I'm just back from a rental firm that hires out warehouse trucks by the week. They want a driverless pallet stacker that staff can also walk behind and drive by its handle. Their clients are rough on machines, and each unit moves to a new site several times a year.

What it must do:
- Put 1,400 kg, centred 600 mm from the fork heels, on beams 2,900 mm high. A full lift may take 45 s.
- Take EN 13698-1 pallets from the short side: openings 600 mm over, 145 mm between, 100 mm high. Pallets stand only 100 mm apart.
- Travel at 1 m/s, handle end first, and climb short ramps of 4 % laden.
- Work four hours between charges at fifteen full lifts an hour, from their 24 V, 100 A docks.
- Stop for a person standing or lying in its way.

Limits:
- Doorways are 2,750 mm high. The truck may be 1,250 mm wide and 2,800 mm long with the handle upright.
- It goes out on a tail lift, so 1,300 kg at most.
- Nothing may be fixed to a client's floor.
- A fitter must change the battery on site without lifting gear, and replace one dented cover without buying the rest.
- The handle must take a 300 N pull.
- Dry halls, dusty, with drips from roofs.
- ISO 3691-4 for driverless trucks, and the ISO 22915-4 stability tests, which include a 3.5 % sideways tilt with the load up.

Volume is 200 a year, at a middle price. The maker has machining, sheet metal, welding, paint and assembly under one roof, and regular suppliers for castings, forgings, mouldings, rubber, gears, hydraulics and electronics.

The designer's answer:

**What the load asks for**

The worst case is 1,400 kg at full height on a slightly tilted floor. Other cases are a laden ramp, an emergency stop at full speed and a hard pull on the handle.

**Legs inside the pallet**

A counterbalanced truck carries the load about 0.79 m ahead of its mast: 1,400 × 0.79 = 1,106 kg m. A 1,300 kg truck would need its own centre of mass 0.85 m behind the front axle just to balance, and the body is only about 1.1 m long. Legs outside the pallet don't fit gaps of 100 mm. So the legs go into the pallet's openings, under the forks.

The forks are 180 wide and 560 over, which leaves 20 mm at each outer side. Lowered, their tops are 90 high and the blades lie 2 mm clear of the legs. The load rollers stand at 950 and the load's centre at 920 on the same scale, so the load lies within the wheelbase.

Each fork is a 6 mm blade on two 20 mm webs, 70 deep in all. At the heel, 700 kg × 9.81 × 0.6 m = 4.1 kN m on a section modulus of 42.6 cm³ gives 97 MPa in S355.

**A mast that passes the door**

The forks must rise beyond 3 m. A single-stage mast would be taller than the doorway. A three-stage mast adds channels, rollers and sway for nothing, since two stages close at 2,385. Two rams lift the inner mast by 1,600, and two leaf chains double that, so the forks reach 3,290.

The rams therefore carry the payload and carriage twice and the inner mast once, about 32 kN. On two 40 mm bores that is just under 13 MPa, and under 15 with friction and line loss. A pressure sensor stops the pump at 16, and the relief valve opens at 16.5. A 35 mm rod with 1,880 free buckles at about 43 kN and carries 18.

The rams stand in line with the inner uprights, on the handle's side, which leaves the middle free for the fork leads and the height encoder's wire. At the carriage rollers, 13.7 kN × 780 / 350 / 2 gives 15.3 kN each from the payload, on bearings of 45 kN static.

**One steered wheel, and a handle that stays still**

Two differential drive wheels would need two gearboxes, brakes and controllers. One 250 mm wheel in the middle does the job, with a sprung castor on each side. The castors stand in line with it: with 35 of trail, a 4 % change of slope asks 1.4 mm of their 2 mm travel. Then they meet hard stops and become corners of the base.

The motor gives 8 N m × 21 × 0.9 = 151 N m at the wheel. A laden 4 % ramp with 2 % rolling resistance needs 1.47 kN, or 183 N m. That is above the rating but below the 300 N m peak, which suits short ramps only.

Turning the wheel on the spot at its full 1,200 kg takes about 11.8 kN × 0.7 × 20 mm = 165 N m. The servo gives 1.27 × 40 × 5 × 0.87 = 221.

A handle fixed to the drive unit would swing about in automatic mode. Here it stands on its own bearings, and a sensor passes its angle to the steering. A gas spring raises it when let go, and switches apply the brake near both ends of its tilt.

**Seeing without touching the floor**

Wires or tape in the floor are ruled out, so a lidar on a post reads the building. Its head stands at 2,403 to 2,473, above the closed mast. Two 270° safety scanners at opposite corners cover all sides, and a pressure-sensitive edge runs round the bumper.

Both scanners are set level and look out lower than a lying person's 200, the front one at 178 and the rear one at 176. For that the bumper, which carries the front one, is only 110 high. On a bumper of 160 the plane would start at 228, and even tilted down 3° it would pass over a lying person in the last 450 mm. In automatic travel the forks ride at 320, which puts a pallet's underside at 220 and lets the rear scanner look beneath it.

**Making 200 a year**

Chassis, masts and carriage are cut plate, sawn bar and channel, welded and powder coated. Castings would need patterns and still need machining. Weldments vary, so mast bolts sit in oversize holes under washers, and shims fill the gap at the side frames. Gears, pins and sheaves are turned, and the gears hobbed.

The hood is vacuum formed in ABS over one raised tool, which asks for draft and large blends. The handle's shells, foot and dome are injection moulded for their bosses and fits; their tooling weighs heavily at this volume. Cheeks, doors, kick strips and the skirt's facing are separate screwed panels, and the bumper is screwed on too, so one dent there costs one part.

Drive, hydraulics, battery, sensors and controllers are bought.

**Leads, hoses and the battery's way out**

The battery slides out to the left on to a trolley, once the isolator knob, top cover, door, kick strip, plug and four bolts are off. Hoses and the main trunk therefore run under the floor, between the legs. Fork leads travel in a chain over a third pulley. The post's seven leads enter the control box through separate holes in one gland, and a gasketed door with a gutter keeps drips out.

**Order of assembly**

The painted chassis takes its bumper, rollers and castors, then the complete drive unit through the deck, then the power pack and panel. The outer mast is shimmed and bolted, and the rams' pegs drop into its foot plate. The inner mast comes down with the carriage in it. Control box, post, battery, covers, scanners and handle follow.

**Check against the brief**

- Payload and beams: met for reach only; the payload can't go up safely without the outriggers. Fork tops touch a pallet on a 2,900 beam at 3,000, with 290 left.
- Full lift: met, 3,200 at 90 mm/s in 36 s of the 45 allowed.
- Pallet: met, with 20 at each outer side and 10 above.
- Speed: met, 1.11 m/s for the 1 asked, handle first in a straight line with forks low. It is 0.6 in turns and 0.3 forks first.
- Ramp: to be tested. A crest takes 1,480 × 0.04 / 4 = 15 of the 22 mm under the legs, and the laden truck sinks a few more, which must be worked out first.
- Four hours: to be tested. About 0.4 kW for driving, 0.4 for lifting and 0.2 for electronics would drain the battery's 24 V × 210 Ah = 5 kWh in five hours.
- Docks: met, 24 V and 100 A.
- Stopping: to be tested. The brake's 16 × 21 = 336 N m slows 2,490 kg in 0.57 m, about 0.7 with reaction, inside a 1.6 m field. It needs 2.7 kN of grip at the drive wheel.
- Lying person: met on paper on level floor, missed past a ramp's crest. The level scan planes lie at 110 + 68 = 178 in front and on the left, and at 108 + 68 = 176 behind and on the right, both under 200. Beyond a 4 % crest the front plane passes over anyone lying more than 22 / 0.04 = 550 from it, so the truck must slow there until the safety edge can stop it in time. It mustn't cross a crest forks first, as the rear plane has the same gap and the fork end has no safety edge.
- Size: met. 2,483 of 2,750 high, 1,128 of 1,250 wide over the scanner guards, 2,506 of 2,800 long. With the handle lowered it is about 3.1 m.
- Mass: met as drawn, estimated at 1,090 kg; plate sizes could take it to about 1,160, which leaves 140 of the 1,300 for the outriggers, whose mass isn't known yet.
- Floor: met, nothing is fixed to it.
- Battery: to be tested. Its 130 kg slide on a plain painted floor, which takes a pull of about 130 × 9.81 × 0.3 = 380 N. That is heavy for one fitter, so the floor needs low-friction strips, which the model lacks.
- Covers: met for hood, cheeks, doors, kick strips, bumper and the skirt's facing, which are each screwed on. A bumper welded to the chassis, or a bare skirt, couldn't be changed alone. The front scanner comes off before either the bumper or the facing, and the safety edge and its rail before the bumper.
- Dust and drips: to be tested.
- Handle: to be tested. With the tube's walls of 3 alone, the arm's lower joint would have about 160 MPa at 300 N, and a person of 80 kg hanging on the lowered grips would bend it: 160 × 785 / 300 = 419 MPa. A doubler of 3 inside each side wall makes 6 there and halves that to 210, under the tube's yield of 235. Its front wall stays at 3, because the gas spring swings only about 1 clear of it.
- ISO 3691-4: to be assessed.
- Sideways tilt: missed, and the weakest point. A rigid truck would tip near 8 %, but give in legs, tyres and mast brings the estimate to 3.7 % against 3.5. With the load 50 off centre it is 2.7 %. A castor on an outrigger must come down each side of the mast before the load goes up. Its reach, within 1,250 overall, and stiffness must be worked out for that off-centre load, and on the right it must fit under the rear scanner, 108 up; it costs mass. The other ISO 22915-4 tests have still to be calculated.
- Price: not costed; parts, tooling and shop hours must be priced before release.

Three points remain. The control box puts its screen at eye height and blocks the view through the mast; if staff can't place pallets past it in trials, it must move. Driven forks first, the truck could hit someone unseen, and the load would hide them from a camera too. Under hand control the safety controller therefore locks the drive until a pallet is at 320 or higher, so that the rear scanner can look beneath it and stop the truck. At travel height the head plate's bolts stand up to 2,445, so the lidar loses part of its view to the rear, and the radio beside it hides about 48° at the rear left. The post must grow by 50, to 2,533 overall, to lift the head clear of the bolts, and the radio must end below it.

**Before release**

The outriggers aren't in the model that follows yet. They hold up its release.

design.py (build123d, millimetres) builds the pieces and their assembly, and ends with product, the parts list, where each made piece names the folder of its shop programs. Part 1 of 6:

FILE: design.py
"""Laser-guided pallet stacker, 1,400 kg, with a two-stage mast and a tiller for manual driving."""

import math
from functools import cache

from build123d import *


# ---------------------------------------------------------------- sizes
# Chassis
SIDE_X, WALL_T = 387, 6  # outer face of skirt and side frames; their plate and the bulkheads'
INNER_X = SIDE_X - WALL_T
FLOOR_CLEAR = 30
LEG_X, LEG_W, LEG_H, LEG_TOP = 190, 100, 60, 82  # under the forks
LEG_START, LEG_END = -350, 900
LEG_TIE_X, LEG_TIE_BEVEL = LEG_X - LEG_W / 2, 8
ROLLER_Y, ROLLER_D, ROLLER_W, ROLLER_CHEEK_T = 950, 80, 92, 12
AXLE_PIN_D, AXLE_PIN_L, ROLLER_SHIM_T = 5, 40, 1
BULK_Y, REAR_Y, BULK_TOP = -350, -30, 890  # front face of the front bulkhead, back face of the rear one
FRAME_START, FRAME_END, FRAME_TOP, SIDE_LEAD = -430, 65, 930, (-12, 120)
DECK_Z, DECK_T, DECK_HOLE = 350, 12, 320
RIB_X, RIB_T, CASTOR_X, CASTOR_Z, CASTOR_TRAIL, CASTOR_D, CASTOR_W = 225, 10, 290, 170, 35, 100, 50
CASTOR_BOLTS = [(x, y) for x in (-41, 41) for y in (-45, 45)]
DECK_LEADS, DOOR_LEADS, LEAD_HOLE, BATTERY_LEADS, BATTERY_HOLE = [(-285, -670), (-112, -378)], (-141, 590), 36, (-150, 766), 50
RUN_X, RUN_Z, RUN_PITCH, CLAMP_H, CLAMPS_Y = -90, 67, 18, 30, (-290, -100)  # hoses and trunk run under the floor, between the legs
CLAMP_SCREWS = [(RUN_X + x, y) for y in CLAMPS_Y for x in (-34, 34)]
SKIRT_TOP, HUMP_TOP, HUMP_X, HUMP_FOOT_X = 300, 372, 88, 165
SKIRT_PLAN = [(-SIDE_X, FRAME_START), (-SIDE_X, -770, 74), (0, -844, 1394), (SIDE_X, -770, 74), (SIDE_X, FRAME_START)]
BUMPER_X, BUMPER_TOP, BUMPER_END, BUMPER_T, LID_T = 412, 110, -700, 4, 3  # so low that the front scanner, which stands on it, sees a lying person
SKIRT_NOSE = [(-SIDE_X, BUMPER_END), *SKIRT_PLAN[1:-1], (SIDE_X, BUMPER_END)]  # the part behind the bumper and the facing
LEDGE_W, LEDGE_T, BUMPER_SCREWS = 20, 8, [(-376, -762), (-200, -814), (0, -829), (200, -814), (376, -762)]
BUMPER_PLAN = [(-BUMPER_X, BUMPER_END), (-BUMPER_X, -918, 126), (0, -974, 1996), (BUMPER_X, -918, 126), (BUMPER_X, BUMPER_END)]
SILL_H, SILL_W, SILL_T, SILL_R, EDGE_T = 50, 25, 4, 6, 30
EDGE_Z, EDGE_H, EDGE_SCREWS_Y = 47, 34, range(-660, 50, 230)
EDGE_RAIL_H, EDGE_RAIL_DEEP, EDGE_RAIL_T, EDGE_NECK, EDGE_BARB = 25, 10, 2, 12, 0.8

# Covers
TOP_SLOPE = 1.5  # the hood's draft, which the whole top follows
TOP = Plane(origin=(0, -500, 906)).rotated((TOP_SLOPE, 0, 0))  # top face of the dash
SHELL_T, HOOD_LOW, HOOD_BACK, HOOD_WAIST_Z, HOOD_CHIN_Z = 4, 302, -480, 715, 770
HOOD_ROWS = [  # x, y of the band, z of the crease, y and z of the shelf's back, y of waist, chin and brow; the shelf keeps 7 clear of the lowered tiller at full lock
    (0, -818, 352, -652, 386, -645, -672, -637), (48, -817, 352, -655, 386, -647, -672, -637), (96, -815, 353, -668, 389, -662, -672, -637),
    (144, -811, 356, -683, 397, -677, -672, -637), (192, -805, 364, -696, 409, -679, -671, -636), (240, -798, 378, -702, 425, -676, -668, -632),
    (288, -787, 396, -702, 444, -664, -653, -616), (336, -764, 415, -696, 464, -638, -623, -583), (384, -724, 434, -674, 484, -599, -580, -535),
    (432, -674, 453, -638, 504, -551, -529, -481)]
HOOD_X, HOOD_RUN_ON = 384, -430  # the sheet is formed past the edges, and trimmed
HOOD_BLENDS = (16, 14, 24, 24, 28)  # how far each blend reaches from its corner
HOOD_NOTCH_TOP, HOOD_SCREW, HOOD_SCREW_TURN, HOOD_SCREW_TILT, TAB_T, BUFFER_T = 394, (165, -770, 371.9), 26, 22, 5, 2
HOOD_TABS = [Pos(s * HOOD_SCREW[0], *HOOD_SCREW[1:]) * Rot(0, 0, -s * HOOD_SCREW_TURN) for s in (-1, 1)]
HOOD_SEATS = [tab * Rot(HOOD_SCREW_TILT, 0, 0) for tab in HOOD_TABS]
COVER_X, COVER_START, COVER_END, SHOULDER_X, SHOULDER_W, SHOULDER_H = 379, -22, 476, 316, 84, 20
COVER_SCREWS = [(x, y) for x in (-150, 150) for y in (0, 428)]  # on the top plane
ISOLATOR_AT, ISOLATOR_D = (240, 48), 30
ISOLATOR_SCREWS = [(ISOLATOR_AT[0] + x, ISOLATOR_AT[1]) for x in (-30, 30)]
PANEL = Plane(origin=(0, -655, 830), x_dir=(1, 0, 0), z_dir=(0, -math.cos(math.radians(14)), math.sin(math.radians(14))))
PANEL_OUTLINE = [(-268, 55, 12), (-245, -42, 70), (0, -62, 1200), (245, -42, 70), (268, 55, 12)]
PANEL_DEEP, PANEL_FLOOR, PANEL_RIM, PANEL_GAP = 25, 4, 6, 3
GAUGE_AT, KEY_AT, SOCKET_AT, PANEL_SCREWS = (-122, 2), (108, 5), (193, 5), [(-190, 10), (38, 24), (38, -8)]
DASH_X, DASH_T, DASH_BOLTS = 215, 3, [(x, 872) for x in (-180, 0, 180)]
CHEEK_T, RIM_W, RIM_T, RIM_LOW, RIM_TOP = 3, 25, 4, (-692, 530), (-566, 938)
CHEEK_SCREWS = [(-640, 190), (-500, 190), (-395, 105), (-395, 480), (-395, 800)]
KICK_TOP, KICK_SCREWS = 128, [(y, 105) for y in (-320, 38)]
DOOR_Y, DOOR_Z, DOOR_L, DOOR_H, DOOR_DEEP, DOOR_T, DOOR_R, DOOR_SLOPE = -141, 510, 406, 750, 32, 2, 4, 42
DOOR_SCREWS = [(u, v) for u in (-175, 175) for v in (-340, 340)]
INDICATOR_AT, CONTACT_V = (0, 180), -110
GUARD_W, GUARD_DEEP, GUARD_H, GUARD_R, GUARD_T, GUARD_SLOT, GUARD_WINDOW = 120, 170, 205, 42, 3, (58, 84), (70, 152)
SCAN_AXIS, SCAN_MARGIN = 122, 12
SCAN_Z = 68  # the scan planes are level, 178 high in front and 176 behind, under a lying person's 200
SLOT_END = SCAN_AXIS - GUARD_W / 2 - SCAN_MARGIN  # behind the rays at 135 degrees each way
SEAT_H, SEAT_T, SEAT_DEEP, SEAT_LEAD = 175, 5, 50, (-28, 110)
GUARD_SCREWS, SCANNER_SCREWS, SEAT_FEET = [(-34, z) for z in (35, 105, 140)], [(x, z) for x in (-36, 36) for z in (28, 162)], [(x, -34) for x in (-22, 22)]
FRONT_SCANNER, REAR_SCANNER = Pos(-345, -803, BUMPER_TOP) * Rot(0, 0, -45), Pos(495, 9, 108) * Rot(0, 0, 135)
STAY_FROM, STAY_L, STAY_T, STAY_Z, STAY_SCREWS = 68, 60, 4, (118, 212), [(46, z) for z in (138, 192)]  # along the skirt, from its left corner
STAY = Pos(*SKIRT_PLAN[1][:2]) * Rot(0, 0, math.degrees(math.atan2(SKIRT_PLAN[2][1] - SKIRT_PLAN[1][1], SIDE_X))) * Pos(STAY_FROM, 0)
ARM_Z, ARM_H, ARM_BOLTS = 153, 112, [(168, 180), (168, 240)]

# Drive and steering
STEER_Y, WHEEL_D, WHEEL_W = -530, 250, 80
CASTOR_Y = STEER_Y  # in line with the drive wheel, so that the castors stay on their springs at a ramp's foot and crest
MODULE, RING_TEETH, PINION_TEETH, BACKLASH = 3, 100, 20, 0.2
PINION_X = MODULE * (RING_TEETH + PINION_TEETH) / 2
GEAR_Z, GEAR_W, GEAR_HUB_D, GEAR_HUB_H, PINION_W, PINION_HUB_D, PINION_L = 300, 20, 165, 4, 24, 40, 36
SLEW_BORE, SLEW_D, SLEW_W, SLEW_INNER_PCD, SLEW_OUTER_PCD, SLEW_SEAT = 115, 240, 28, 139, 217, 2
SLEW_Z = GEAR_Z + GEAR_W + GEAR_HUB_H
PLATE_L, PLATE_W, PLATE_T, PLATE_R, PLATE_RELIEF = 470, 260, 20, 12, (196, 4)
PLATE_TOP = DECK_Z + PLATE_T
PLATE_BOLTS = [(x, y) for x in (-200, 200) for y in (-105, 105)]
MOTOR_SPIGOT, MOTOR_PCD, MOTOR_H, SERVO_SPIGOT, SERVO_BOLT, ENCODER_SPIGOT, ENCODER_BOLT = 110, 165, 210, 60, 35, 30, 26
HOME_AT, PLATE_CLIP_HOLES = (95, 95), [(x, y) for x in (-150, 150) for y in (-112, 112)]
KEY_W, KEYWAY_TOP, ENCODER_GEAR_W, ENCODER_HUB_D, ENCODER_HUB_H = 6, 12.8, 12, 30, 14  # DIN 6885 on a shaft of 20
LAYSHAFT_X, SPUR_RATIO, BEVEL_RATIO = 80, 3, 7

# Mast
MAST_X, MAST_Y, CHANNEL_W, CHANNEL_H, CHANNEL_T = 400, 130, 120, 60, 12
MAST_FRONT, MAST_BACK = MAST_Y - CHANNEL_W // 2, MAST_Y + CHANNEL_W // 2
FOOT_T, MAST_TOP, CAP_T = 30, 2376, 4
FOOT_TOP = LEG_TOP + FOOT_T
FOOT_BOLTS = [(x, y) for x in (-LEG_X, LEG_X) for y in (100, 165)]
CAP_SCREWS = [(MAST_Y + y, 2345) for y in (-25, 25)]
TIE_X, TIE_T, TIE_H, TOP_TIE_H, TIE_R = 352, 10, 100, 65, 20
LOWER_TIE_Z, BOX_TIE_Z, BRIDGE_TIE_Z, TOP_TIE_Z = 810, 1700, 1968, 2195
TIE_BOLTS = [(x, z) for x in (-308, -230, 230, 308) for z in (-30, 30)]
MAST_LUG_Z, MAST_LUG_H, MAST_LUG_START, MAST_SHIM_T = 690, 120, -10, 3
MAST_BOLTS = [(20, MAST_LUG_Z + z) for z in (-35, 35)]
RAM_X, RAM_Y, RAM_D, RAM_BORE, ROD_D, RAM_L, STROKE, RAISED = 300, 22, 50, 40, 35, 1905, 1600, 50
RAM_PEG_D, RAM_PEG_L, PORT_Z, PORT_FACE, SEAL_T = 20, 15, 35, 31, 1.5
INNER_MAST_X, INNER_LOW, HEAD_Z, HEAD_T = 337, 170, 2345, 20
INNER_TIES_Z, MAST_ROLLERS_Z, CARRIAGE_ROLLERS_Z = (290, 750, 1650), (230, 680), (280, 630)
STUB_COLLAR, STUB_D, STUB_L, MAST_ROLLER_D, MAST_ROLLER_W, PAD_T = 13, 35, 46, 95.5, 28, 4.6
CHAIN_X, CHAIN_D, SHEAVE_Y, SHEAVE_Z, SHEAVE_R, SHEAVE_W, SHEAVE_GAP, SHEAVE_CHEEK_T = 240, 16, 85, 2275, 55, 30, 34, 10
PULLEY_X, PULLEY_Y, PULLEY_Z, CARRIER_D = -131, 95, 2210, 18
LUG_T, CARRIAGE_LUG_Z, ANCHOR_Y, HAND_GAP = 12, 330, 3, 50  # the inner mast's ties pass the fixed lugs with room for a hand
ANCHOR_L, ANCHOR_OUT, ANCHOR_HEAD = 110, 62, 40  # the two anchors of a chain take up 108, 3 % of its length
INNER_TIE_Y = MAST_FRONT + CHANNEL_T - TIE_T
# Carriage, as it travels with the forks 100 off the legs
# The forks are 560 over and 200 between, for the openings of an EN 13698-1 pallet (600 over, 145 between, 100 high)
FORK_X, FORK_W, FORK_TOP, FORK_HEEL, FORK_TIP, FORK_T, FORK_H, SHANK_TOP = LEG_X, 180, 190, 320, 1520, 6, 70, 480
BACK_Y, BACK_T, WEB_T, CARRIAGE_X, CARRIAGE_TOP = 198, 12, 20, 274, 690
CHEEK_FRONT, CARRIAGE_RIB_T, CHAIN_ROOM, PULLEY_ROOM, GUSSET_X, GUSSET_Z = MAST_Y - 30, 20, 14, (-184, -112), (156, 196), CARRIAGE_ROLLERS_Z[0] - 6
PLUNGER_Y, PLUNGER_STROKE = FORK_HEEL + 40, 45  # it switches after 5, and is solid only 5 behind the heels, which stop the pallet

# Control box and sensor post
BOX_W, BOX_H, BOX_Z, BOX_FACE, BOX_DOOR_DEEP, BOX_T = 680, 375, 1698, -265, 20, 2
BOX_FRONT = BOX_FACE + BOX_DOOR_DEEP + 1
LIP_X, LIP_LOW, LIP_HIGH, LIP_R, LIP_MARGIN = BOX_W / 2 - 11, 28 - BOX_H / 2, BOX_H / 2 - 11, 10, 8  # drips run round the lip, in the gutter under the door's flange
GASKET_W, GASKET_T, GASKET_SQUEEZE = 14, 8, 2.5
ROOF_GLAND_D, POST_LEAD_D, POST_LEAD_CIRCLE = 32, 4, 11
BOX_BOLTS = [(x, z) for x in (-295, 295) for z in (-30, 30)]
SCREEN_STUDS = [(x, z) for x in (-70, 70) for z in (-65, 65)]
BUTTON_HOLE = 22.3
BUTTONS = {"White button": [(-167, 58), (198, -54)], "Blue button": [(-167, 4), (151, 12), (151, -34)], "Red button": [(-167, -50), (198, 2)], "Green button": [(151, 58), (198, 58)]}
LOCK_AT, LAMP_AT, STOP_AT, SIDE_BUTTONS = (-287, -62), (300, -165), (-170, -74), [(-170, z) for z in (-145, 20, 80)]
HINGES_Z, BOX_OPENS = (-130, 130), 120
MOUNT_RISE, MOUNT_T, BRACKET_T = 26, 3, 3
MOUNT_Y = REAR_Y - BOX_T - MOUNT_RISE
COMPUTER_AT, BOARD_AT, RAIL_Z = (-130, 80), (135, 80), -85
BOARD_INLETS, BOARD_OUTLETS = [(-35, -32), (-12, -32)], [(x, 32) for x in range(-40, 41, 16)]  # supply and bus; lamps, spot, horn, valve and pump
BOARD_L, BOARD_W, BOARD_T, BOARD_R, BOARD_HOLES = 120, 80, 1.6, 2, [(x, y) for x in (-55, 55) for y in (-35, 35)]
SHELF_Z, SHELF_W, SHELF_END, SHELF_T, SHELF_BOLTS = 1950, 160, -310, 5, [(x, z) for x in (-55, 55) for z in (8, 34)]
POST_Y, POST_W, POST_T, POST_R, POST_TOP, POST_LEADS_Z, POST_CAP_T, LEVEL_GAP, LEVEL_T = -200, 50, 5, 10, 2315, 2140, 6, 12, 8
POST_FACE = POST_Y - POST_W / 2
LEVEL_SCREWS, LIDAR_SCREWS = [(-66, -40), (66, -40), (0, 66)], [(x, y) for x in (-35, 35) for y in (-35, 35)]
HOOP_X, HOOP_H, HOOP_D, HOOP_R = 80, 165, 6, 30
BAR_Z, BAR_L, BAR_H, BAR_DEEP, BAR_T, AERIAL_X, RADIO_X, SPEAKER_X = 2311, 460, 46, 42, 3, 205, -160, 130
SPOT_Z, SOUNDER_Z, CAMERA_AT, CAMERA_TILT, CAMERA_W = 2190, 2085, (-280, 2000), 25, 120

# Tiller
TILLER_Y, HINGE_Y, HINGE_Z, TILLER_LEAN, TILLER_DROP, TILLER_SWING = -745, -15, 438, 4, 80, 90
HOUSING_D, HOUSING_FLANGE, HOUSING_LOW, HOUSING_TOP, HOUSING_PCD = 78, 112, 260, 368, 94
SPINDLE_BEARING, SPINDLE_BORE, SPINDLE_PEG, SENSOR_BORE, SENSOR_GAP = (35, 62, 14), 16, 34, 25, 6  # 6007
DISC_Z, DISC_T, DISC_D, DOME_D, DOME_H, DOME_SCREWS = 374, 10, 124, 160, 85, [(-14, 52), (14, 52)]
ARM_W, ARM_DEEP, ARM_T, ARM_R, ARM_START, ARM_END, EAR_T, DOUBLER_L = 80, 60, 3, 12, 42, 500, 6, 100
BUSH_FLANGE, HINGE_PLAY, SLEEVE_D = 1, 0.25, 14
LUG_X = ARM_W / 2 - EAR_T - BUSH_FLANGE - HINGE_PLAY
CRANK_R, CRANK_ANGLE, STRUT_TOP, STRUT_EYE = 22, 135, 185, 10  # gas spring
CRANK = (-CRANK_R * math.sin(math.radians(CRANK_ANGLE)), CRANK_R * math.cos(math.radians(CRANK_ANGLE)))
MOULD_WALL, DRAFT, PILOT_D = 3, 1.5, 2.8
FOOT_LOW, FOOT_FLARE, FOOT_HIGH, FOOT_SPREAD = -26, (4, 66), 82, (15.5, 8)
FOOT_GAP, FOOT_SCREWS = 1, [(x, 72) for x in (-16, 16)]  # a side, for a coated stock tube that is up to 0.8 over size; the screws draw two pads on to its back
YOKE_ROWS = [  # from the tube's end: inner x and y, outer x and y, depth, corner radius
    (-44, 1, 40, 1, 60, 12), (-44, 38, 42, 26, 60, 13), (-35, 76, 51, 50, 60, 14), (-10, 110, 69, 69, 60, 16), (36, 129, 93, 86, 57, 17), (90, 140, 128, 105, 52, 16),
    (138, 151, 168, 129, 46, 13), (164, 173, 190, 161, 40, 10), (175, 197, 197, 192, 37, 7), (177, 219, 197, 217, 35, 6), (179, 238, 196, 238, 30, 5)]
HEAD_LEAN, HEAD_W, HEAD_DEEP, HEAD_TOP, THROTTLE_Z, SWITCH_SCREW = 8, 100, 62, 266, 248, (0, 215)
HEAD_OUTLINE = [(20, 92, 8), (57, 140, 10), (44, 190, 60), (HEAD_W / 2, 232, 60), (HEAD_W / 2, HEAD_TOP, 8)]
GRIP_X, GRIP_L, GRIP_D, GRIP_TIP_D, GRIP_DROOP, WING_W = 86, 110, 23, 16, 16, 29
GRIP_BAR_D, GRIP_BAR_R, GRIP_KNEE, GRIP_SEAT, GRIP_BORE = 12, 24, 4, 58, 11.9
SPINE_X, GRIP_PLATE_T, GRIP_SCREWS = 24, 6, [(x, y) for x in (-15, 15) for y in (190, 226)]
GRIP_BAR_Z = THROTTLE_Z + GRIP_KNEE * math.sin(math.radians(GRIP_DROOP))
AXLE_D, AXLE_FRONT, AXLE_SEAT, THROTTLE_TURN, BELLY_STROKE, STEM_W, STEM_T, STEM_LOW = 8, 17, 14, 20, 3.5, 30, 14, 232
KEYS, KEY_D, KEY_DEEP = [(-28, 208), (28, 208), (0, 228)], 16, 18  # lift, lower and horn
WING_X, WING_TIGHT, SWITCHES_BACK = HEAD_W / 2 + 2, 0.01, GRIP_BAR_D / 2 + 1
SPINE_T, YOKE_SCREWS, HEAD_SCREWS = 8, [(x, y) for x in (-15, 15) for y in (20, 62)], [(x, y) for x in (-15, 15) for y in (122, 168)]
HORN_SCREWS = [(s * x, y) for s in (-1, 1) for x, y in ((88, 114), (153, 140))]
HEAD = Pos(0, 0, ARM_END) * Rot(-HEAD_LEAN, 0, 0)
GRIP = Pos(GRIP_X, THROTTLE_Z) * Rot(0, 0, -GRIP_DROOP) * Rot(0, 90, 0)  # on the parting plane of the head

# Power
PACK_X, PACK_Z, PACK_DEEP, PACK_BOLTS, PACK_PORTS, GAUGE_PORT = -250, 647, 130, (-41, 41), [(-58, 0), (-22, 0)], (-35, 0)
POWER_X, POWER_Z, POWER_T = 140, 760, 8
POWER_SCREWS = [(x, z) for x in (-218, 218) for z in (-80, 80)]
POWER_PARTS = {  # x of the middle, width, height, depth
    "Traction controller": (135, 150, 120, 55), "Steering controller": (9, 90, 120, 42), "Branch fuses": (-102, 120, 110, 36), "Contactor": (-197, 58, 110, 66)}
BAY_Z, BAY_PARTS = 736, {"Main fuse": (-115, 88, 110, 40), "Charge contactor": (60, 60, 110, 66)}  # over the battery, on the rear bulkhead
DEVICES = POWER_PARTS | BAY_PARTS
STUD_D, STUD_H, STUD_PITCH, BOOT_PITCH, BARRIER_T = 10, 10, 26, 44, 2
MINUS_AT, MINUS_STUDS, MINUS_SCREWS, MINUS_H = (-270, -30), (-30, 0, 30), [(-54, 0), (54, 0)], 40  # the battery's minus has a post of its own, away from the fuses
JUNCTION_X, JUNCTION_Z, SAFETY_JUNCTION, REAR_SAFETY_Z, JUNCTION_SCREWS = 90, 600, (255, 520), 510, [(-108, 0), (108, 0)]
TRUNK_PLUGS = [((-110, 19, 14), [-1, 0, 0]), ((110, 19, 14), [1, 0, 0]), ((40, 38, 14), [0, 1, 0])]  # the mouth and the way out of each 16 A plug
JUNCTION_PORTS = [(x, y) for y in (14, -14) for x in range(-84, 85, 24)]
BATTERY_Y, BATTERY_L, BATTERY_H, BATTERY_PLAY, BATTERY_EAR_T, SOCKET_H = -172, 240, 400, 6, 4, 26
BATTERY_Z = LEG_TOP + WALL_T
BATTERY_BOLTS, BATTERY_SOCKET = [(y, z) for y in (-155, 155) for z in (170, 310)], (BATTERY_LEADS[0], -20)

PITCH = {3: 0.5, 4: 0.7, 5: 0.8, 6: 1, 8: 1.25, 10: 1.5, 12: 1.75, 16: 2, 22: 1.5, 32: 1.5}
CLEAR = {3: 3.4, 4: 4.5, 5: 5.5, 6: 6.6, 8: 9, 10: 11, 12: 13.5, 16: 17.5}
ROOMY = {6: 8, 10: 14, 12: 16, 16: 20}  # holes under washers, where a bolt meets a weldment's tolerance
WASHERS = {6: (6.4, 18, 1.6), 10: (10.5, 30, 2.5), 12: (13, 37, 3), 16: (17, 30, 3)}  # bore, outside, thickness
CLINCH = {4: (5.4, 7.9, 2), 6: (8.7, 11, 4)}  # self-clinching nuts: hole, body, height
CIRCLIPS = {  # DIN 471: thickness, groove, lug height, width at the back, plier hole, lug width, gap
    16: (1, 15.2, 3.7, 2.2, 1.7, 3.4, 3.3), 25: (1.2, 23.9, 4.4, 3, 2, 4, 4.2), 35: (1.5, 33, 5.6, 3.9, 2.5, 5, 5)}
SEAT_PRESS = 0.02  # bearing seats are N7
PIN_PRESS = 0.02  # holes for hardened pins are reamed this much under size
SWITCH_PITCH = 1  # the fine thread of proximity switches
CUT = Mode.SUBTRACT


# ---------------------------------------------------------------- features
def corners(points, closed=True):
    """Lines through the points; a third number rounds that corner."""
    spots, edges, ends = [Vector(*p[:2]) for p in points], [], []
    for k, spot in enumerate(spots):
        if len(points[k]) < 3 or not points[k][2]:
            ends.append((spot, spot, None))
            continue
        come, go = (spot - spots[k - 1]).normalized(), (spots[(k + 1) % len(spots)] - spot).normalized()
        reach = points[k][2] * math.tan(math.radians(come.get_angle(go)) / 2)
        ends.append((spot - come * reach, spot + go * reach, come))
    for k, (start, end, way) in enumerate(ends):
        if way is not None:
            edges.append(Edge.make_tangent_arc(start, way, end))
        if (closed or k + 1 < len(ends)) and (ends[(k + 1) % len(ends)][0] - end).length > 1e-6:
            edges.append(Edge.make_line(end, ends[(k + 1) % len(ends)][0]))
    return edges


def outline(points):
    return Face(Wire(corners(points)))


def oblong(u0, u1, v0, v1, r=0):
    return outline([(u0, v0, r), (u1, v0, r), (u1, v1, r), (u0, v1, r)])


def mirrored(half):
    """A whole outline from its right half."""
    return [*half, *((-p[0], *p[1:]) for p in reversed(half) if p[0])]


def shifted(points, by, closed=True):
    """The same line, moved to its left."""
    spots, out = [Vector(*p[:2]) for p in points], []
    for k, spot in enumerate(spots):
        come = (spot - spots[k - 1] if closed or k else spots[1] - spot).normalized()
        go = (spots[(k + 1) % len(spots)] - spot).normalized() if closed or k + 1 < len(spots) else come
        way = (come + go) * (by / (1 + come.dot(go)))
        r = max(points[k][2] - math.copysign(1, come.cross(go).Z) * by, 0) if len(points[k]) > 2 and points[k][2] else 0
        out.append((spot.X - way.Y, spot.Y + way.X, r))
    return out


def outer_face(points, t):
    """The face of bent sheet along the points, whose radii are those inside the bends."""
    turn = lambda a, b, c: (b[0] - a[0]) * (c[1] - b[1]) - (b[1] - a[1]) * (c[0] - b[0])
    return [points[0], *((*b[:2], b[2] + t * (turn(a, b, c) > 0)) for a, b, c in zip(points, points[1:], points[2:])), points[-1]]


def bent(points, t):
    """The section of bent sheet: the metal lies to the left of the points."""
    face = outer_face(points, t)
    return outline(face + shifted(face, t, closed=False)[::-1])


def across(axis, at):
    """The sketch plane across an axis: y and z across x, x and z across y, x and y across z."""
    return {"x": Plane.YZ.offset(at), "y": Plane.XZ.offset(-at), "z": Plane.XY.offset(at)}[axis]


def pad(sketch, axis, start, end, mode=Mode.ADD):
    extrude(across(axis, start) * sketch, amount=abs(end - start), dir=Vector(*(math.copysign(a == axis, end - start) for a in "xyz")), mode=mode)


def block(x0, x1, y0, y1, z0, z1, r=0, mode=Mode.ADD):
    pad(oblong(x0, x1, y0, y1, r), "z", z0, z1, mode)


def rounds(d, axis, points, start, end, mode=Mode.ADD):
    with Locations(across(axis, (start + end) / 2)):
        with Locations(*points):
            Cylinder(d / 2, abs(end - start), mode=mode)


def holes(d, axis, points, start, end):
    rounds(d, axis, points, start, end, CUT)


def blind_threads(d, axis, points, mouth, floor):
    """Tapped holes, with the core drilled three pitches further."""
    holes(d, axis, points, mouth, floor)
    holes(round(d - PITCH[d], 1), axis, points, floor, floor + math.copysign(3 * PITCH[d], floor - mouth))


def countersinks(d, points, mouth, floor):
    """Through holes along z for ISO 10642 screws."""
    holes(CLEAR[d], "z", points, mouth, floor)
    with Locations(*(Pos(*p, mouth) * Rot(180 * (floor < mouth), 0, 0) for p in points)):
        Cone(1.12 * d, 0.12 * d, d, align=(Align.CENTER, Align.CENTER, Align.MIN), mode=CUT)


def turned(steps, mode=Mode.ADD):
    """A body about z from its half section, as (diameter, z)."""
    revolve(Plane.XZ * outline([(p[0] / 2, *p[1:]) for p in steps]), Axis.Z, mode=mode)


def tray(length, width, deep, t, r, sides="LRFB"):
    """A sheet on z = 0 with flanges bent up at left, right, front and back; the corners close to a gap for welding."""
    x, y, back = length / 2, width / 2, r + t + 0.5
    x0, x1, y0, y1 = -x + back * ("L" in sides), x - back * ("R" in sides), -y + back * ("F" in sides), y - back * ("B" in sides)
    for axis, half, low, high, start, end in (("y", x, "L", "R", y0, y1), ("x", y, "F", "B", x0, x1)):
        left = [(-half, deep), (-half, 0, r)] if low in sides else [(-half, 0)]
        right = [(half, 0, r), (half, deep)] if high in sides else [(half, 0)]
        pad(bent(left + right, t), axis, start, end)
    for side, sign in (("L", -1), ("R", 1)):
        if side in sides:
            pad(oblong(-y + (t + 0.4) * ("F" in sides), y - (t + 0.4) * ("B" in sides), back + t, deep), "x", sign * x, sign * (x - t))
    for side, sign in (("F", -1), ("B", 1)):
        if side in sides:
            pad(oblong(-x, x, back + t, deep), "y", sign * y, sign * (y - t))


def circle_of(d, count, start=0):
    return [(d / 2 * math.cos(math.radians(start + 360 * k / count)), d / 2 * math.sin(math.radians(start + 360 * k / count))) for k in range(count)]


def square_of(x, y=None, at=(0, 0)):
    return [(at[0] + i * x, at[1] + j * (y or x)) for i in (-1, 1) for j in (-1, 1)]


def gear_outline(teeth):
    """Involute teeth of 20 degrees, one of them on +x."""
    pitch_r = MODULE * teeth / 2
    base_r, root_r, tip_r = pitch_r * math.cos(math.radians(20)), pitch_r - 1.25 * MODULE, pitch_r + MODULE
    involute = lambda r: math.tan(math.acos(base_r / r)) - math.acos(base_r / r)
    half = lambda r: (math.pi * MODULE / 2 - BACKLASH) / (2 * pitch_r) + involute(pitch_r) - involute(max(r, base_r))
    spot = lambda r, a: Vector(r * math.cos(a), r * math.sin(a))
    radii, edges = [root_r + (tip_r - root_r) * k / 6 for k in range(7)], []
    for k in range(teeth):
        a, step = 2 * math.pi * k / teeth, 2 * math.pi / teeth
        up, down = [spot(r, a - half(r)) for r in radii], [spot(r, a + half(r)) for r in reversed(radii)]
        edges += [Edge.make_spline(up), Edge.make_three_point_arc(up[-1], spot(tip_r, a), down[0]), Edge.make_spline(down),
                  Edge.make_three_point_arc(down[-1], spot(root_r, a + step / 2), spot(root_r, a + step - half(root_r)))]
    return Face(Wire(edges))


O = [(0, 0)]


# ---------------------------------------------------------------- chassis
def make_leg():
    with BuildPart() as leg:
        block(-LEG_W / 2, LEG_W / 2, LEG_START, LEG_END, -LEG_H, 0)
        blind_threads(16, "z", [(0, y) for x, y in FOOT_BOLTS[:2]], 0, -30)
    return leg.part


def make_leg_tie():  # it joins the legs under the mast and holds them against the truck's roll
    with BuildPart() as tie:
        block(-LEG_TIE_X, LEG_TIE_X, -LEG_W / 2, LEG_W / 2, -LEG_H, 0)
        chamfer(tie.edges().filter_by(Axis.Y), LEG_TIE_BEVEL)  # for flush MIG welds above and below; fillets of the same size close the sides
    return tie.part


def make_roller_cheek():
    with BuildPart() as cheek:
        pad(outline([(-190, -11, 5), (-60, -20), (36, -20, 18), (36, 24, 18), (-190, 24, 5)]), "z", 0, ROLLER_CHEEK_T)
        holes(20, "z", O, 0, ROLLER_CHEEK_T)
        holes(AXLE_PIN_D, "y", [(0, ROLLER_CHEEK_T / 2)], -20, 24)
    return cheek.part


def make_floor():
    x = INNER_X - 8  # it ends clear of the side frames, and drains at both ends
    with BuildPart() as floor:
        block(-x, x, BULK_Y + WALL_T, REAR_Y - WALL_T, 0, WALL_T)
        holes(5, "z", CLAMP_SCREWS, 0, WALL_T)
    return floor.part


def make_hose_clamp():
    with BuildPart() as clamp:
        block(-42, 42, -15, 15, -CLAMP_H, 0, 3)
        holes(12, "y", [(k * RUN_PITCH, RUN_Z - LEG_TOP) for k in (-1, 0, 1)], -15, 15)
        holes(CLEAR[5], "z", [(x - RUN_X, 0) for x, _ in CLAMP_SCREWS[:2]], -CLAMP_H, 0)
    return clamp.part


def leg_ears(start, end):
    """A bulkhead reaches down between leg and side frame, and is welded to both."""
    for side in (-1, 1):
        pad(oblong(*sorted((side * (LEG_X + LEG_W / 2 + 0.2), side * INNER_X)), FLOOR_CLEAR, LEG_TOP), "y", start, end)


def make_front_bulkhead():
    with BuildPart() as wall:
        pad(oblong(-INNER_X, INNER_X, LEG_TOP, BULK_TOP), "y", 0, WALL_T)
        leg_ears(0, WALL_T)
        holes(CLEAR[10], "y", [(PACK_X + x, PACK_Z) for x in PACK_BOLTS], 0, WALL_T)
        holes(6, "y", [(POWER_X + x, POWER_Z + z) for x, z in POWER_SCREWS] + DASH_BOLTS, 0, WALL_T)
        holes(5, "y", [(u + x, z) for u, z in ((JUNCTION_X, JUNCTION_Z), SAFETY_JUNCTION) for x, _ in JUNCTION_SCREWS], 0, WALL_T)
        holes(BATTERY_HOLE, "y", [BATTERY_LEADS], 0, WALL_T)
    return wall.part


def top_z(y):
    return TOP.origin.Z + (y - TOP.origin.Y) * math.tan(math.radians(TOP_SLOPE))


def make_rear_bulkhead():
    rise = SHELL_T / math.cos(math.radians(TOP_SLOPE))
    with BuildPart() as wall:
        pad(bent([(REAR_Y, LEG_TOP), (REAR_Y, top_z(REAR_Y) + rise, 10), (REAR_Y - 58, top_z(REAR_Y - 58) + rise)], WALL_T), "x", -INNER_X, INNER_X)
        leg_ears(REAR_Y - WALL_T, REAR_Y)
        holes(ROOMY[10], "y", [(x, LOWER_TIE_Z + z) for x, z in TIE_BOLTS], REAR_Y - WALL_T, REAR_Y)
        holes(5, "y", [(JUNCTION_X + x, z) for z in (JUNCTION_Z, REAR_SAFETY_Z) for x, _ in JUNCTION_SCREWS] + [(x, BAY_Z + z) for x, z in bay_feet()], REAR_Y - WALL_T, REAR_Y)
        with Locations(TOP):
            with Locations(*COVER_SCREWS[1::2]):
                Cylinder(3, 12, mode=CUT)
    return wall.part


def make_side_frame():
    half = BATTERY_L / 2 + BATTERY_PLAY
    with BuildPart() as frame:
        pad(outline([(FRAME_START, FLOOR_CLEAR), (FRAME_END, FLOOR_CLEAR), (FRAME_END, FRAME_TOP, 20), (FRAME_START, FRAME_TOP)]), "z", 0, WALL_T)
        block(BATTERY_Y - half, BATTERY_Y + half, BATTERY_Z - 3, BATTERY_Z + BATTERY_H + SOCKET_H + BATTERY_PLAY, 0, WALL_T, 20, CUT)  # the battery slides through
        holes(6, "z", [(BATTERY_Y + y, BATTERY_Z + z) for y, z in BATTERY_BOLTS], 0, WALL_T)
        holes(ROOMY[12], "z", MAST_BOLTS, 0, WALL_T)
        holes(6, "z", CHEEK_SCREWS[2:] + KICK_SCREWS + [(DOOR_Y + u, DOOR_Z + v) for u, v in DOOR_SCREWS], 0, WALL_T)
        holes(18, "z", [SIDE_LEAD], 0, WALL_T)
        holes(LEAD_HOLE, "z", [DOOR_LEADS], 0, WALL_T)
    return frame.part


SKIRT_HOLE = 16
SKIRT_LEAD = Pos(80 - SIDE_X, -704, BUMPER_TOP + SEAT_LEAD[1]) * Rot(0, 0, -126) * Pos(77, 0) * Rot(0, 90, 0)


def trim_skirt(out=0):
    """Cuts the skirt, or sheet that reaches so far outside it, to the hump, the hood's edge and the slot over the bumper."""
    centre = SKIRT_PLAN[2][2] - 818
    notch = [(-HUMP_FOOT_X - 70, SKIRT_TOP), (-HUMP_FOOT_X, SKIRT_TOP, 80), (-HUMP_X, HUMP_TOP, 15), (HUMP_X, HUMP_TOP, 15), (HUMP_FOOT_X, SKIRT_TOP, 80), (HUMP_FOOT_X + 70, SKIRT_TOP)]
    fan = lambda y: [(p[0] * (centre - y) / (centre + 812), *p[1:]) for p in notch + [(notch[-1][0], 400), (notch[0][0], 400)]]
    loft([across("y", y) * outline(fan(y)) for y in (-830, -780)], mode=CUT)  # the hump, cut square to the sheet
    for x in (-1, 1):
        pad(outline([(-830, SKIRT_TOP), (-670, SKIRT_TOP), (-645, DECK_Z), (FRAME_START, DECK_Z), (FRAME_START, 400), (-830, 400)]), "x", x * 220, x * (SIDE_X + out), CUT)
    pad(oblong(-38, 38, BUMPER_TOP + 3, BUMPER_TOP + 11), "y", -830, -800, CUT)


def make_skirt():
    with BuildPart() as skirt:
        pad(bent(SKIRT_PLAN, WALL_T), "z", FLOOR_CLEAR, HUMP_TOP + 5)
        trim_skirt()
        holes(6, "x", CHEEK_SCREWS[:2], -SIDE_X, SIDE_X)
        with Locations(Pos(SIDE_X - 80, -704, SKIRT_TOP - 26) * Rot(0, 0, -56) * Pos(77, 0) * Rot(0, 90, 0)):
            Cylinder(12, 14, mode=CUT)  # lifting hole
        with Locations(SKIRT_LEAD):
            Cylinder(SKIRT_HOLE / 2, 14, mode=CUT)  # scanner lead
        with Locations(*(STAY * Pos(u, WALL_T / 2, z) * Rot(90, 0, 0) for u, z in STAY_SCREWS)):
            Cylinder(3, WALL_T + 2, mode=CUT)
        with Locations(*facing_screws()):
            Cylinder(3, 3 * WALL_T, mode=CUT)
    return skirt.part


def on_sheet(plan, t, spots):
    """Places on the outer face of bent sheet, with z outward; a spot is an edge, a share of it and a height."""
    edges = corners(outer_face(plan, t), closed=False)
    return [Pos(0, 0, z) * Location(Plane(edges[k] @ u, edges[k] % u, (edges[k] % u).cross(Vector(0, 0, 1)))) for k, u, z in spots]


def facing_screws():
    return on_sheet(SKIRT_PLAN, WALL_T, [(1, 0.25, 190), (3, 0.2, 270), (3, 0.5, 150), (3, 0.8, 270), (5, 0.75, 190)])


def make_skirt_facing():  # it takes the dents in place of the skirt, and lies level with the cheeks
    face = outer_face(SKIRT_NOSE, WALL_T)
    with BuildPart() as facing:
        pad(outline(shifted(face, -CHEEK_T, closed=False) + face[::-1]), "z", BUMPER_TOP + 4, HUMP_TOP + 5)
        trim_skirt(CHEEK_T)
        pad(outline([(-702, 0), (-702, 268), (-719, 298), (-719, 400), (-690, 400), (-690, 0)]), "x", -400, 400, CUT)  # clear of the cheeks
        block(-368, -256, -830, -700, 0, 236, mode=CUT)  # for the front scanner's stay and lead
        with Locations(Pos(SIDE_X - 80, -704, SKIRT_TOP - 26) * Rot(0, 0, -56) * Pos(77, 0) * Rot(0, 90, 0)):
            Cylinder(13, 20, mode=CUT)  # round the lifting hole
        with Locations(*facing_screws()):
            Cylinder(CLEAR[6] / 2, 3 * CHEEK_T, mode=CUT)
    return facing.part


def make_bumper_ledge():  # welded round the skirt, it takes the bumper's screws
    face = outer_face(SKIRT_NOSE, WALL_T)
    with BuildPart() as ledge:
        pad(outline(shifted(face, -LEDGE_W, closed=False) + shifted(face, -0.2, closed=False)[::-1]), "z", -LEDGE_T, 0)
        holes(6, "z", BUMPER_SCREWS, -LEDGE_T, 0)
    return ledge.part


def make_hump_lid():
    r = HOUSING_FLANGE / 2 + 3
    with BuildPart() as lid:
        pad(Face(Wire(corners(shifted(outer_face(SKIRT_PLAN, WALL_T), WALL_T + 0.2, closed=False)))), "z", 0, LID_T)
        block(-HUMP_X + 6, HUMP_X - 6, -830, STEER_Y - DECK_HOLE / 2, 0, LID_T, mode=Mode.INTERSECT)
        block(-r, r, TILLER_Y - r, STEER_Y, 0, LID_T, r, CUT)
    return lid.part


def make_deck():
    with BuildPart() as deck:
        pad(outline(mirrored([(55, -805, 10), (110, -755), (300, -720), (INNER_X, -640), (INNER_X, BULK_Y)])), "z", -DECK_T, 0)
        holes(DECK_HOLE, "z", [(0, STEER_Y)], -DECK_T, 0)
        holes(84, "z", [(x, STEER_Y) for x in (-PINION_X, PINION_X)], -DECK_T, 0)
        holes(HOUSING_D + 0.6, "z", [(0, TILLER_Y)], -DECK_T, 0)
        holes(LEAD_HOLE, "z", DECK_LEADS, -DECK_T, 0)
        holes(12, "z", [(x, STEER_Y + y) for x, y in PLATE_BOLTS], -DECK_T, 0)
        holes(6, "z", [(x, TILLER_Y + y) for x, y in circle_of(HOUSING_PCD, 4, 45)], -DECK_T, 0)
    return deck.part


def make_deck_rib():
    with BuildPart() as rib:
        pad(outline([(BULK_Y, CASTOR_Z), (-640, CASTOR_Z), (-720, DECK_Z - DECK_T), (BULK_Y, DECK_Z - DECK_T)]), "z", 0, RIB_T)
    return rib.part


def make_castor_plate():
    with BuildPart() as plate:
        block(RIB_X + RIB_T - CASTOR_X, INNER_X - CASTOR_X, -70, 70, 0, DECK_T)
        holes(10, "z", CASTOR_BOLTS, 0, DECK_T)
    return plate.part


def band_screws():
    """Places on the band's face, with z outward: on its ends, its corners and its nose."""
    shares = [(0, 0.5), (1, 0.5), (3, 0.05), (3, 0.5), (3, 0.95), (5, 0.5), (6, 0.5)]
    return on_sheet(BUMPER_PLAN, BUMPER_T, [(k, u, EDGE_Z) for k, u in shares])


def make_bumper_band():
    with BuildPart() as band:
        pad(bent(BUMPER_PLAN, BUMPER_T), "z", FLOOR_CLEAR, BUMPER_TOP - LID_T)
        with Locations(*band_screws()):
            Cylinder(2, 3 * BUMPER_T, mode=CUT)
    return band.part


def make_bumper_top():
    with BuildPart() as top:
        pad(outline(outer_face(BUMPER_PLAN, BUMPER_T)), "z", -LID_T, 0)
        pad(outline(shifted(outer_face(SKIRT_PLAN, WALL_T), -1, closed=False)), "z", -LID_T, 0, CUT)
        holes(CLEAR[6], "z", BUMPER_SCREWS, -LID_T, 0)
        holes(CLEAR[6], "z", [tuple((FRONT_SCANNER * Pos(*p)).position)[:2] for p in SEAT_FEET], -LID_T, 0)
    return top.part


def make_sill():
    with BuildPart() as sill:
        pad(oblong(0, SILL_W, -SILL_H / 2, SILL_H / 2, SILL_R), "y", BUMPER_END, FRAME_END)
        pad(oblong(SILL_T, SILL_W - SILL_T, SILL_T - SILL_H / 2, SILL_H / 2 - SILL_T, SILL_R - SILL_T), "y", BUMPER_END, FRAME_END, CUT)
        holes(4, "x", [(y, EDGE_Z - FLOOR_CLEAR - SILL_H / 2) for y in EDGE_SCREWS_Y], 0, SILL_W)
    return sill.part


def along_bumper(section):
    """Sweeps a section, whose x points outward, round the sills and the bumper."""
    line = [(-BUMPER_X, FRAME_END), *outer_face(BUMPER_PLAN, BUMPER_T)[1:-1], (BUMPER_X, FRAME_END)]
    sweep(Plane((-BUMPER_X, FRAME_END, EDGE_Z), (-1, 0, 0), (0, 1, 0)) * outline(section), Pos(0, 0, EDGE_Z) * Wire(corners(line, closed=False)))


def over_and_under(half):
    return [*half, *((p[0], -p[1], *p[2:]) for p in reversed(half))]


def make_edge_rail():
    h, deep, t, mouth = EDGE_RAIL_H / 2, EDGE_RAIL_DEEP, EDGE_RAIL_T, EDGE_NECK / 2
    with BuildPart() as rail:
        along_bumper(over_and_under([(0, h), (deep, h), (deep, mouth), (deep - t, mouth), (deep - t, h - t), (t, h - t)]))
        for x in (-1, 1):
            holes(CLEAR[4], "x", [(y, EDGE_Z) for y in EDGE_SCREWS_Y], x * BUMPER_X, x * (BUMPER_X + t))
        with Locations(*band_screws()):
            Cylinder(CLEAR[4] / 2, 3 * t, mode=CUT)
    return rail.part


def make_safety_edge():  # its foot snaps into the rail, over the screws
    h, rail, deep, neck, lip = EDGE_H / 2, EDGE_RAIL_H / 2 + 0.5, EDGE_RAIL_DEEP, EDGE_NECK / 2, EDGE_RAIL_DEEP - EDGE_RAIL_T
    with BuildPart() as edge:
        along_bumper(over_and_under([(lip - 3, neck - 2), (lip, neck + EDGE_BARB), (lip, neck), (deep, neck), (deep, rail), (0.5, rail), (0.5, h), (EDGE_T, h, 14)]))
    return edge.part


def make_load_roller():
    w, seat = ROLLER_W / 2, 47 - SEAT_PRESS
    with BuildPart() as roller:
        turned([(seat, -w), (ROLLER_D, -w, 3), (ROLLER_D, w, 3), (seat, w), (seat, w - 14), (40, w - 14), (40, 14 - w), (seat, 14 - w)])
    return roller.part


def grooved(d, z):
    """The four corners of a DIN 471 groove that begins at z."""
    t, groove = CIRCLIPS[round(d)][:2]
    return [(d, z), (groove, z), (groove, z + t + 0.1), (d, z + t + 0.1)]


def clipped_pin(d, grip):
    """A pin with a circlip groove on each side of its grip."""
    end = grip / 2 + 4.5
    with BuildPart() as pin:
        turned([(0, -end), (d - 1.6, -end), (d, 0.8 - end), *grooved(d, -grip / 2 - CIRCLIPS[round(d)][0] - 0.1), *grooved(d, grip / 2), (d, end - 0.8), (d - 1.6, end), (0, end)])
    return pin.part


AXLE_PIN_AT = (LEG_W + ROLLER_CHEEK_T) / 2


def make_roller_axle():  # pinned in the outer cheek and free in the other, so that the leg's width doesn't matter
    d, end = 19.97, LEG_W / 2 + ROLLER_CHEEK_T + 2
    with BuildPart() as axle:
        turned([(0, -end), (d - 2, -end), (d, 1 - end), (d, end - 1), (d - 2, end), (0, end)])
        holes(AXLE_PIN_D, "y", [(0, AXLE_PIN_AT)], -d, d)
    return axle.part


def ring(bore, outside, length):
    with BuildPart() as part:
        turned([(bore, 0), (outside, 0), (outside, length), (bore, length)])
    return part.part


def make_roller_spacer():  # the shims beside it, 0 to 2 thick, are picked to suit the welded cheeks
    return ring(20.2, 28, (LEG_W - ROLLER_W) / 2 - ROLLER_SHIM_T - 0.2)


def make_castor_top():
    with BuildPart() as top:
        block(-53, 53, -58, 58, -6, 0, 8)
        turned([(0, -6), (66, -6), (66, -14), (24, -14), (24, -20), (34, -20), (34, -24), (0, -24)])
        holes(CLEAR[10], "z", CASTOR_BOLTS, -6, 0)
    return top.part


CASTOR_AXLE = CASTOR_D / 2 - CASTOR_Z


def make_castor_fork():  # its spring gives 2, to a stop that is set with the truck on a level floor; then it is a firm corner of the base
    inside = CASTOR_W / 2 + 1
    with BuildPart() as fork:
        rounds(76, "z", O, -19.9, -14.1)
        for x in (-1, 1):
            pad(outline([(-20, -17), (20, -17), (CASTOR_TRAIL + 22, CASTOR_AXLE - 16, 12), (CASTOR_TRAIL - 12, CASTOR_AXLE - 16, 12)]), "x", x * inside, x * (inside + 5))
        rounds(15, "x", [(CASTOR_TRAIL, CASTOR_AXLE)], -inside - 6, inside + 6)
        block(-inside, inside, 0, 30, -66, -62)
        rounds(30, "z", [(0, 15)], -62, -26)  # spring
        holes(24.1, "z", O, -20, -14)
    return fork.part


def make_castor_wheel():
    w = CASTOR_W / 2
    with BuildPart() as wheel:
        turned(over_and_under([(15.1, -w - 0.8), (30, -w - 0.8), (32, -10), (70, -10), (74, -w), (CASTOR_D, -w, 4)]))
    return wheel.part

# ---------------------------------------------------------------- drive and steering
def make_drive_plate():
    with BuildPart() as plate:
        block(-PLATE_L / 2, PLATE_L / 2, -PLATE_W / 2, PLATE_W / 2, 0, PLATE_T, PLATE_R)
        holes(SLEW_D + 0.04, "z", O, 0, SLEW_SEAT)
        holes(PLATE_RELIEF[0], "z", O, 0, PLATE_RELIEF[1])
        for d, x in ((MOTOR_SPIGOT, 0), (SERVO_SPIGOT, PINION_X), (ENCODER_SPIGOT, -PINION_X)):
            holes(d, "z", [(x, 0)], 0, PLATE_T)
        for d, points in ((CLEAR[12], PLATE_BOLTS), (CLEAR[8], circle_of(SLEW_OUTER_PCD, 12, 15)), (8, circle_of(MOTOR_PCD, 4, 45)), (12, [HOME_AT]),
                          (6, square_of(SERVO_BOLT, at=(PINION_X, 0))), (5, square_of(ENCODER_BOLT, at=(-PINION_X, 0))), (CLEAR[6], PLATE_CLIP_HOLES)):
            holes(d, "z", points, 0, PLATE_T)
    return plate.part


def make_ring_gear():
    with BuildPart() as gear:
        pad(gear_outline(RING_TEETH), "z", 0, GEAR_W)
        rounds(GEAR_HUB_D, "z", O, GEAR_W, GEAR_W + GEAR_HUB_H)
        turned([(0, 0), (SLEW_BORE + 2, 0), (SLEW_BORE, 1), (SLEW_BORE, GEAR_W + GEAR_HUB_H), (0, GEAR_W + GEAR_HUB_H)], CUT)
        holes(CLEAR[8], "z", circle_of(SLEW_INNER_PCD, 12, 15), 0, GEAR_W + GEAR_HUB_H)
        holes(10, "z", [HOME_AT], 0, GEAR_W)
    return gear.part


def make_steering_pinion():
    with BuildPart() as pinion:
        pad(gear_outline(PINION_TEETH), "z", 0, PINION_W)
        rounds(PINION_HUB_D, "z", O, PINION_W, PINION_L)
        turned([(0, 0), (20, 0), (20, PINION_L - 0.5), (21, PINION_L), (0, PINION_L)], CUT)
        block(0, KEYWAY_TOP, -KEY_W / 2, KEY_W / 2, 0, PINION_L, mode=CUT)
    return pinion.part


def make_encoder_pinion():
    with BuildPart() as pinion:
        pad(gear_outline(PINION_TEETH), "z", 0, ENCODER_GEAR_W)
        rounds(ENCODER_HUB_D, "z", O, -ENCODER_HUB_H, 0)
        holes(10, "z", O, -ENCODER_HUB_H, ENCODER_GEAR_W)
        holes(5, "x", [(0, -ENCODER_HUB_H / 2)], 0, ENCODER_HUB_D / 2)
    return pinion.part


def make_slewing_outer_ring():
    with BuildPart() as race:
        turned([(178.5, 0), (SLEW_D, 0, 1), (SLEW_D, SLEW_W, 1), (178.5, SLEW_W), (178.5, 22), (194.5, 14), (178.5, 6)])
        holes(8, "z", circle_of(SLEW_OUTER_PCD, 12, 15), 0, SLEW_W)
    return race.part


def make_slewing_inner_ring():
    with BuildPart() as race:
        turned([(SLEW_BORE, 0, 1), (177.5, 0), (177.5, 6), (178.3, 6), (194.3, 14), (178.3, 22), (177.5, 22), (177.5, SLEW_W), (SLEW_BORE, SLEW_W, 1)])
        holes(CLEAR[8], "z", circle_of(SLEW_INNER_PCD, 12, 15), 0, SLEW_W)
        holes(14, "z", circle_of(SLEW_INNER_PCD, 12, 15), SLEW_W - 9, SLEW_W)
    return race.part


AXLE_Z, HUB_PCD = WHEEL_D / 2, 80


def make_gear_case():
    with BuildPart() as case:
        rounds(GEAR_HUB_D, "z", O, 258, GEAR_Z)
        rounds(132, "z", [(LAYSHAFT_X, 0)], 258, GEAR_Z - 4)
        rounds(SLEW_BORE - 0.04, "z", O, GEAR_Z, 340)
        pad(outline([(-100, AXLE_Z), (100, AXLE_Z), (55, 260), (-55, 260)]), "x", 48, 118)
        rounds(200, "x", [(0, AXLE_Z)], 48, 118)
        rounds(84, "x", [(0, AXLE_Z)], 24, 128)
        holes(122, "z", [(LAYSHAFT_X, 0)], 265, 287)  # spur stage
        holes(46, "z", O, 265, 287)
        holes(178, "x", [(0, AXLE_Z)], 56, 100)  # bevel stage
        holes(30, "z", [(LAYSHAFT_X, 0)], 200, 226)
        holes(20.1, "z", [(LAYSHAFT_X, 0)], 200, 292)
        holes(36.1, "z", O, 261, 340)
        holes(40.1, "x", [(0, AXLE_Z)], 24, 122)
        holes(8, "z", circle_of(SLEW_INNER_PCD, 12, 15), GEAR_Z - 14, GEAR_Z)
    return case.part


def make_gear_input():  # teeth drawn at their pitch circles
    with BuildPart() as shaft:
        turned([(0, 261.1), (36, 261.1), (36, 265.2), (39.8, 265.2), (39.8, 286.8), (36, 286.8), (36, 346), (20, 346), (20, 314), (0, 314)])
        block(0, KEYWAY_TOP, -KEY_W / 2, KEY_W / 2, 314, 346, mode=CUT)
    return shaft.part


def make_gear_layshaft():  # teeth drawn at their pitch circles
    with BuildPart() as shaft:
        turned([(0, 201), (20, 201), (23.6, 209), (23.6, 222), (20, 222), (20, 265.2), (119.8, 265.2), (119.8, 286.8), (20, 286.8), (20, 291.9), (0, 291.9)])
    return shaft.part


def make_gear_axle():  # along z, which lies on the wheel's axis; teeth drawn at their pitch cone
    with BuildPart() as axle:
        turned([(0, -2), (49.95, -2), (49.95, 10), (110, 10), (110, 23), (40, 23), (40, 56.2), (168, 56.2), (168, 67.5), (152, 69), (40, 69), (40, 121.8), (0, 121.8)])
        holes(10, "z", circle_of(HUB_PCD, 5), 10, 23)
    return axle.part


def make_drive_wheel():
    w = WHEEL_W / 2
    with BuildPart() as wheel:
        turned([(50, -2), (150, -2, 8), (170, -w), (WHEEL_D, -w, 6), (WHEEL_D, w, 6), (170, w), (150, 10, 8), (50, 10)])
        holes(CLEAR[10], "z", circle_of(HUB_PCD, 5), -2, 10)
    return wheel.part


BRAKE_PCD, BRAKE_H = 112, 48


def make_traction_stator():
    with BuildPart() as motor:
        turned([(70, -8), (MOTOR_SPIGOT - 0.04, -8), (MOTOR_SPIGOT - 0.04, 0), (190, 0), (190, 12), (146, 12), (146, MOTOR_H, 6), (25.1, MOTOR_H), (25.1, 185), (85, 185), (85, 30), (25.1, 30), (25.1, 5), (70, 5)])
        block(-40, 40, 66, 100, 120, 190, 6)  # terminal box
        holes(CLEAR[8], "z", circle_of(MOTOR_PCD, 4, 45), 0, 12)
        holes(6, "z", circle_of(BRAKE_PCD, 3), MOTOR_H - 14, MOTOR_H)
    return motor.part


def keyseat(z, length=20):
    pad(oblong(-3, 3, z - length / 2, z + length / 2, 3), "x", 6.5, 11, CUT)


def make_traction_rotor():
    with BuildPart() as rotor:
        turned([(0, -52), (19.98, -52), (19.98, -20), (25, -20), (25, 30.1), (84, 30.1), (84, 184.9), (25, 184.9), (25, MOTOR_H), (19.98, MOTOR_H), (19.98, MOTOR_H + 30), (10, MOTOR_H + 30), (10, MOTOR_H + 64), (0, MOTOR_H + 64)])
        keyseat(-38)
        keyseat(MOTOR_H + 13)
    return rotor.part


def make_key(length=20):
    with BuildPart() as key:
        with BuildSketch():
            SlotOverall(length, 6)
        extrude(amount=6)
        chamfer(key.edges().filter_by(Plane.XY), 0.3)
    return key.part
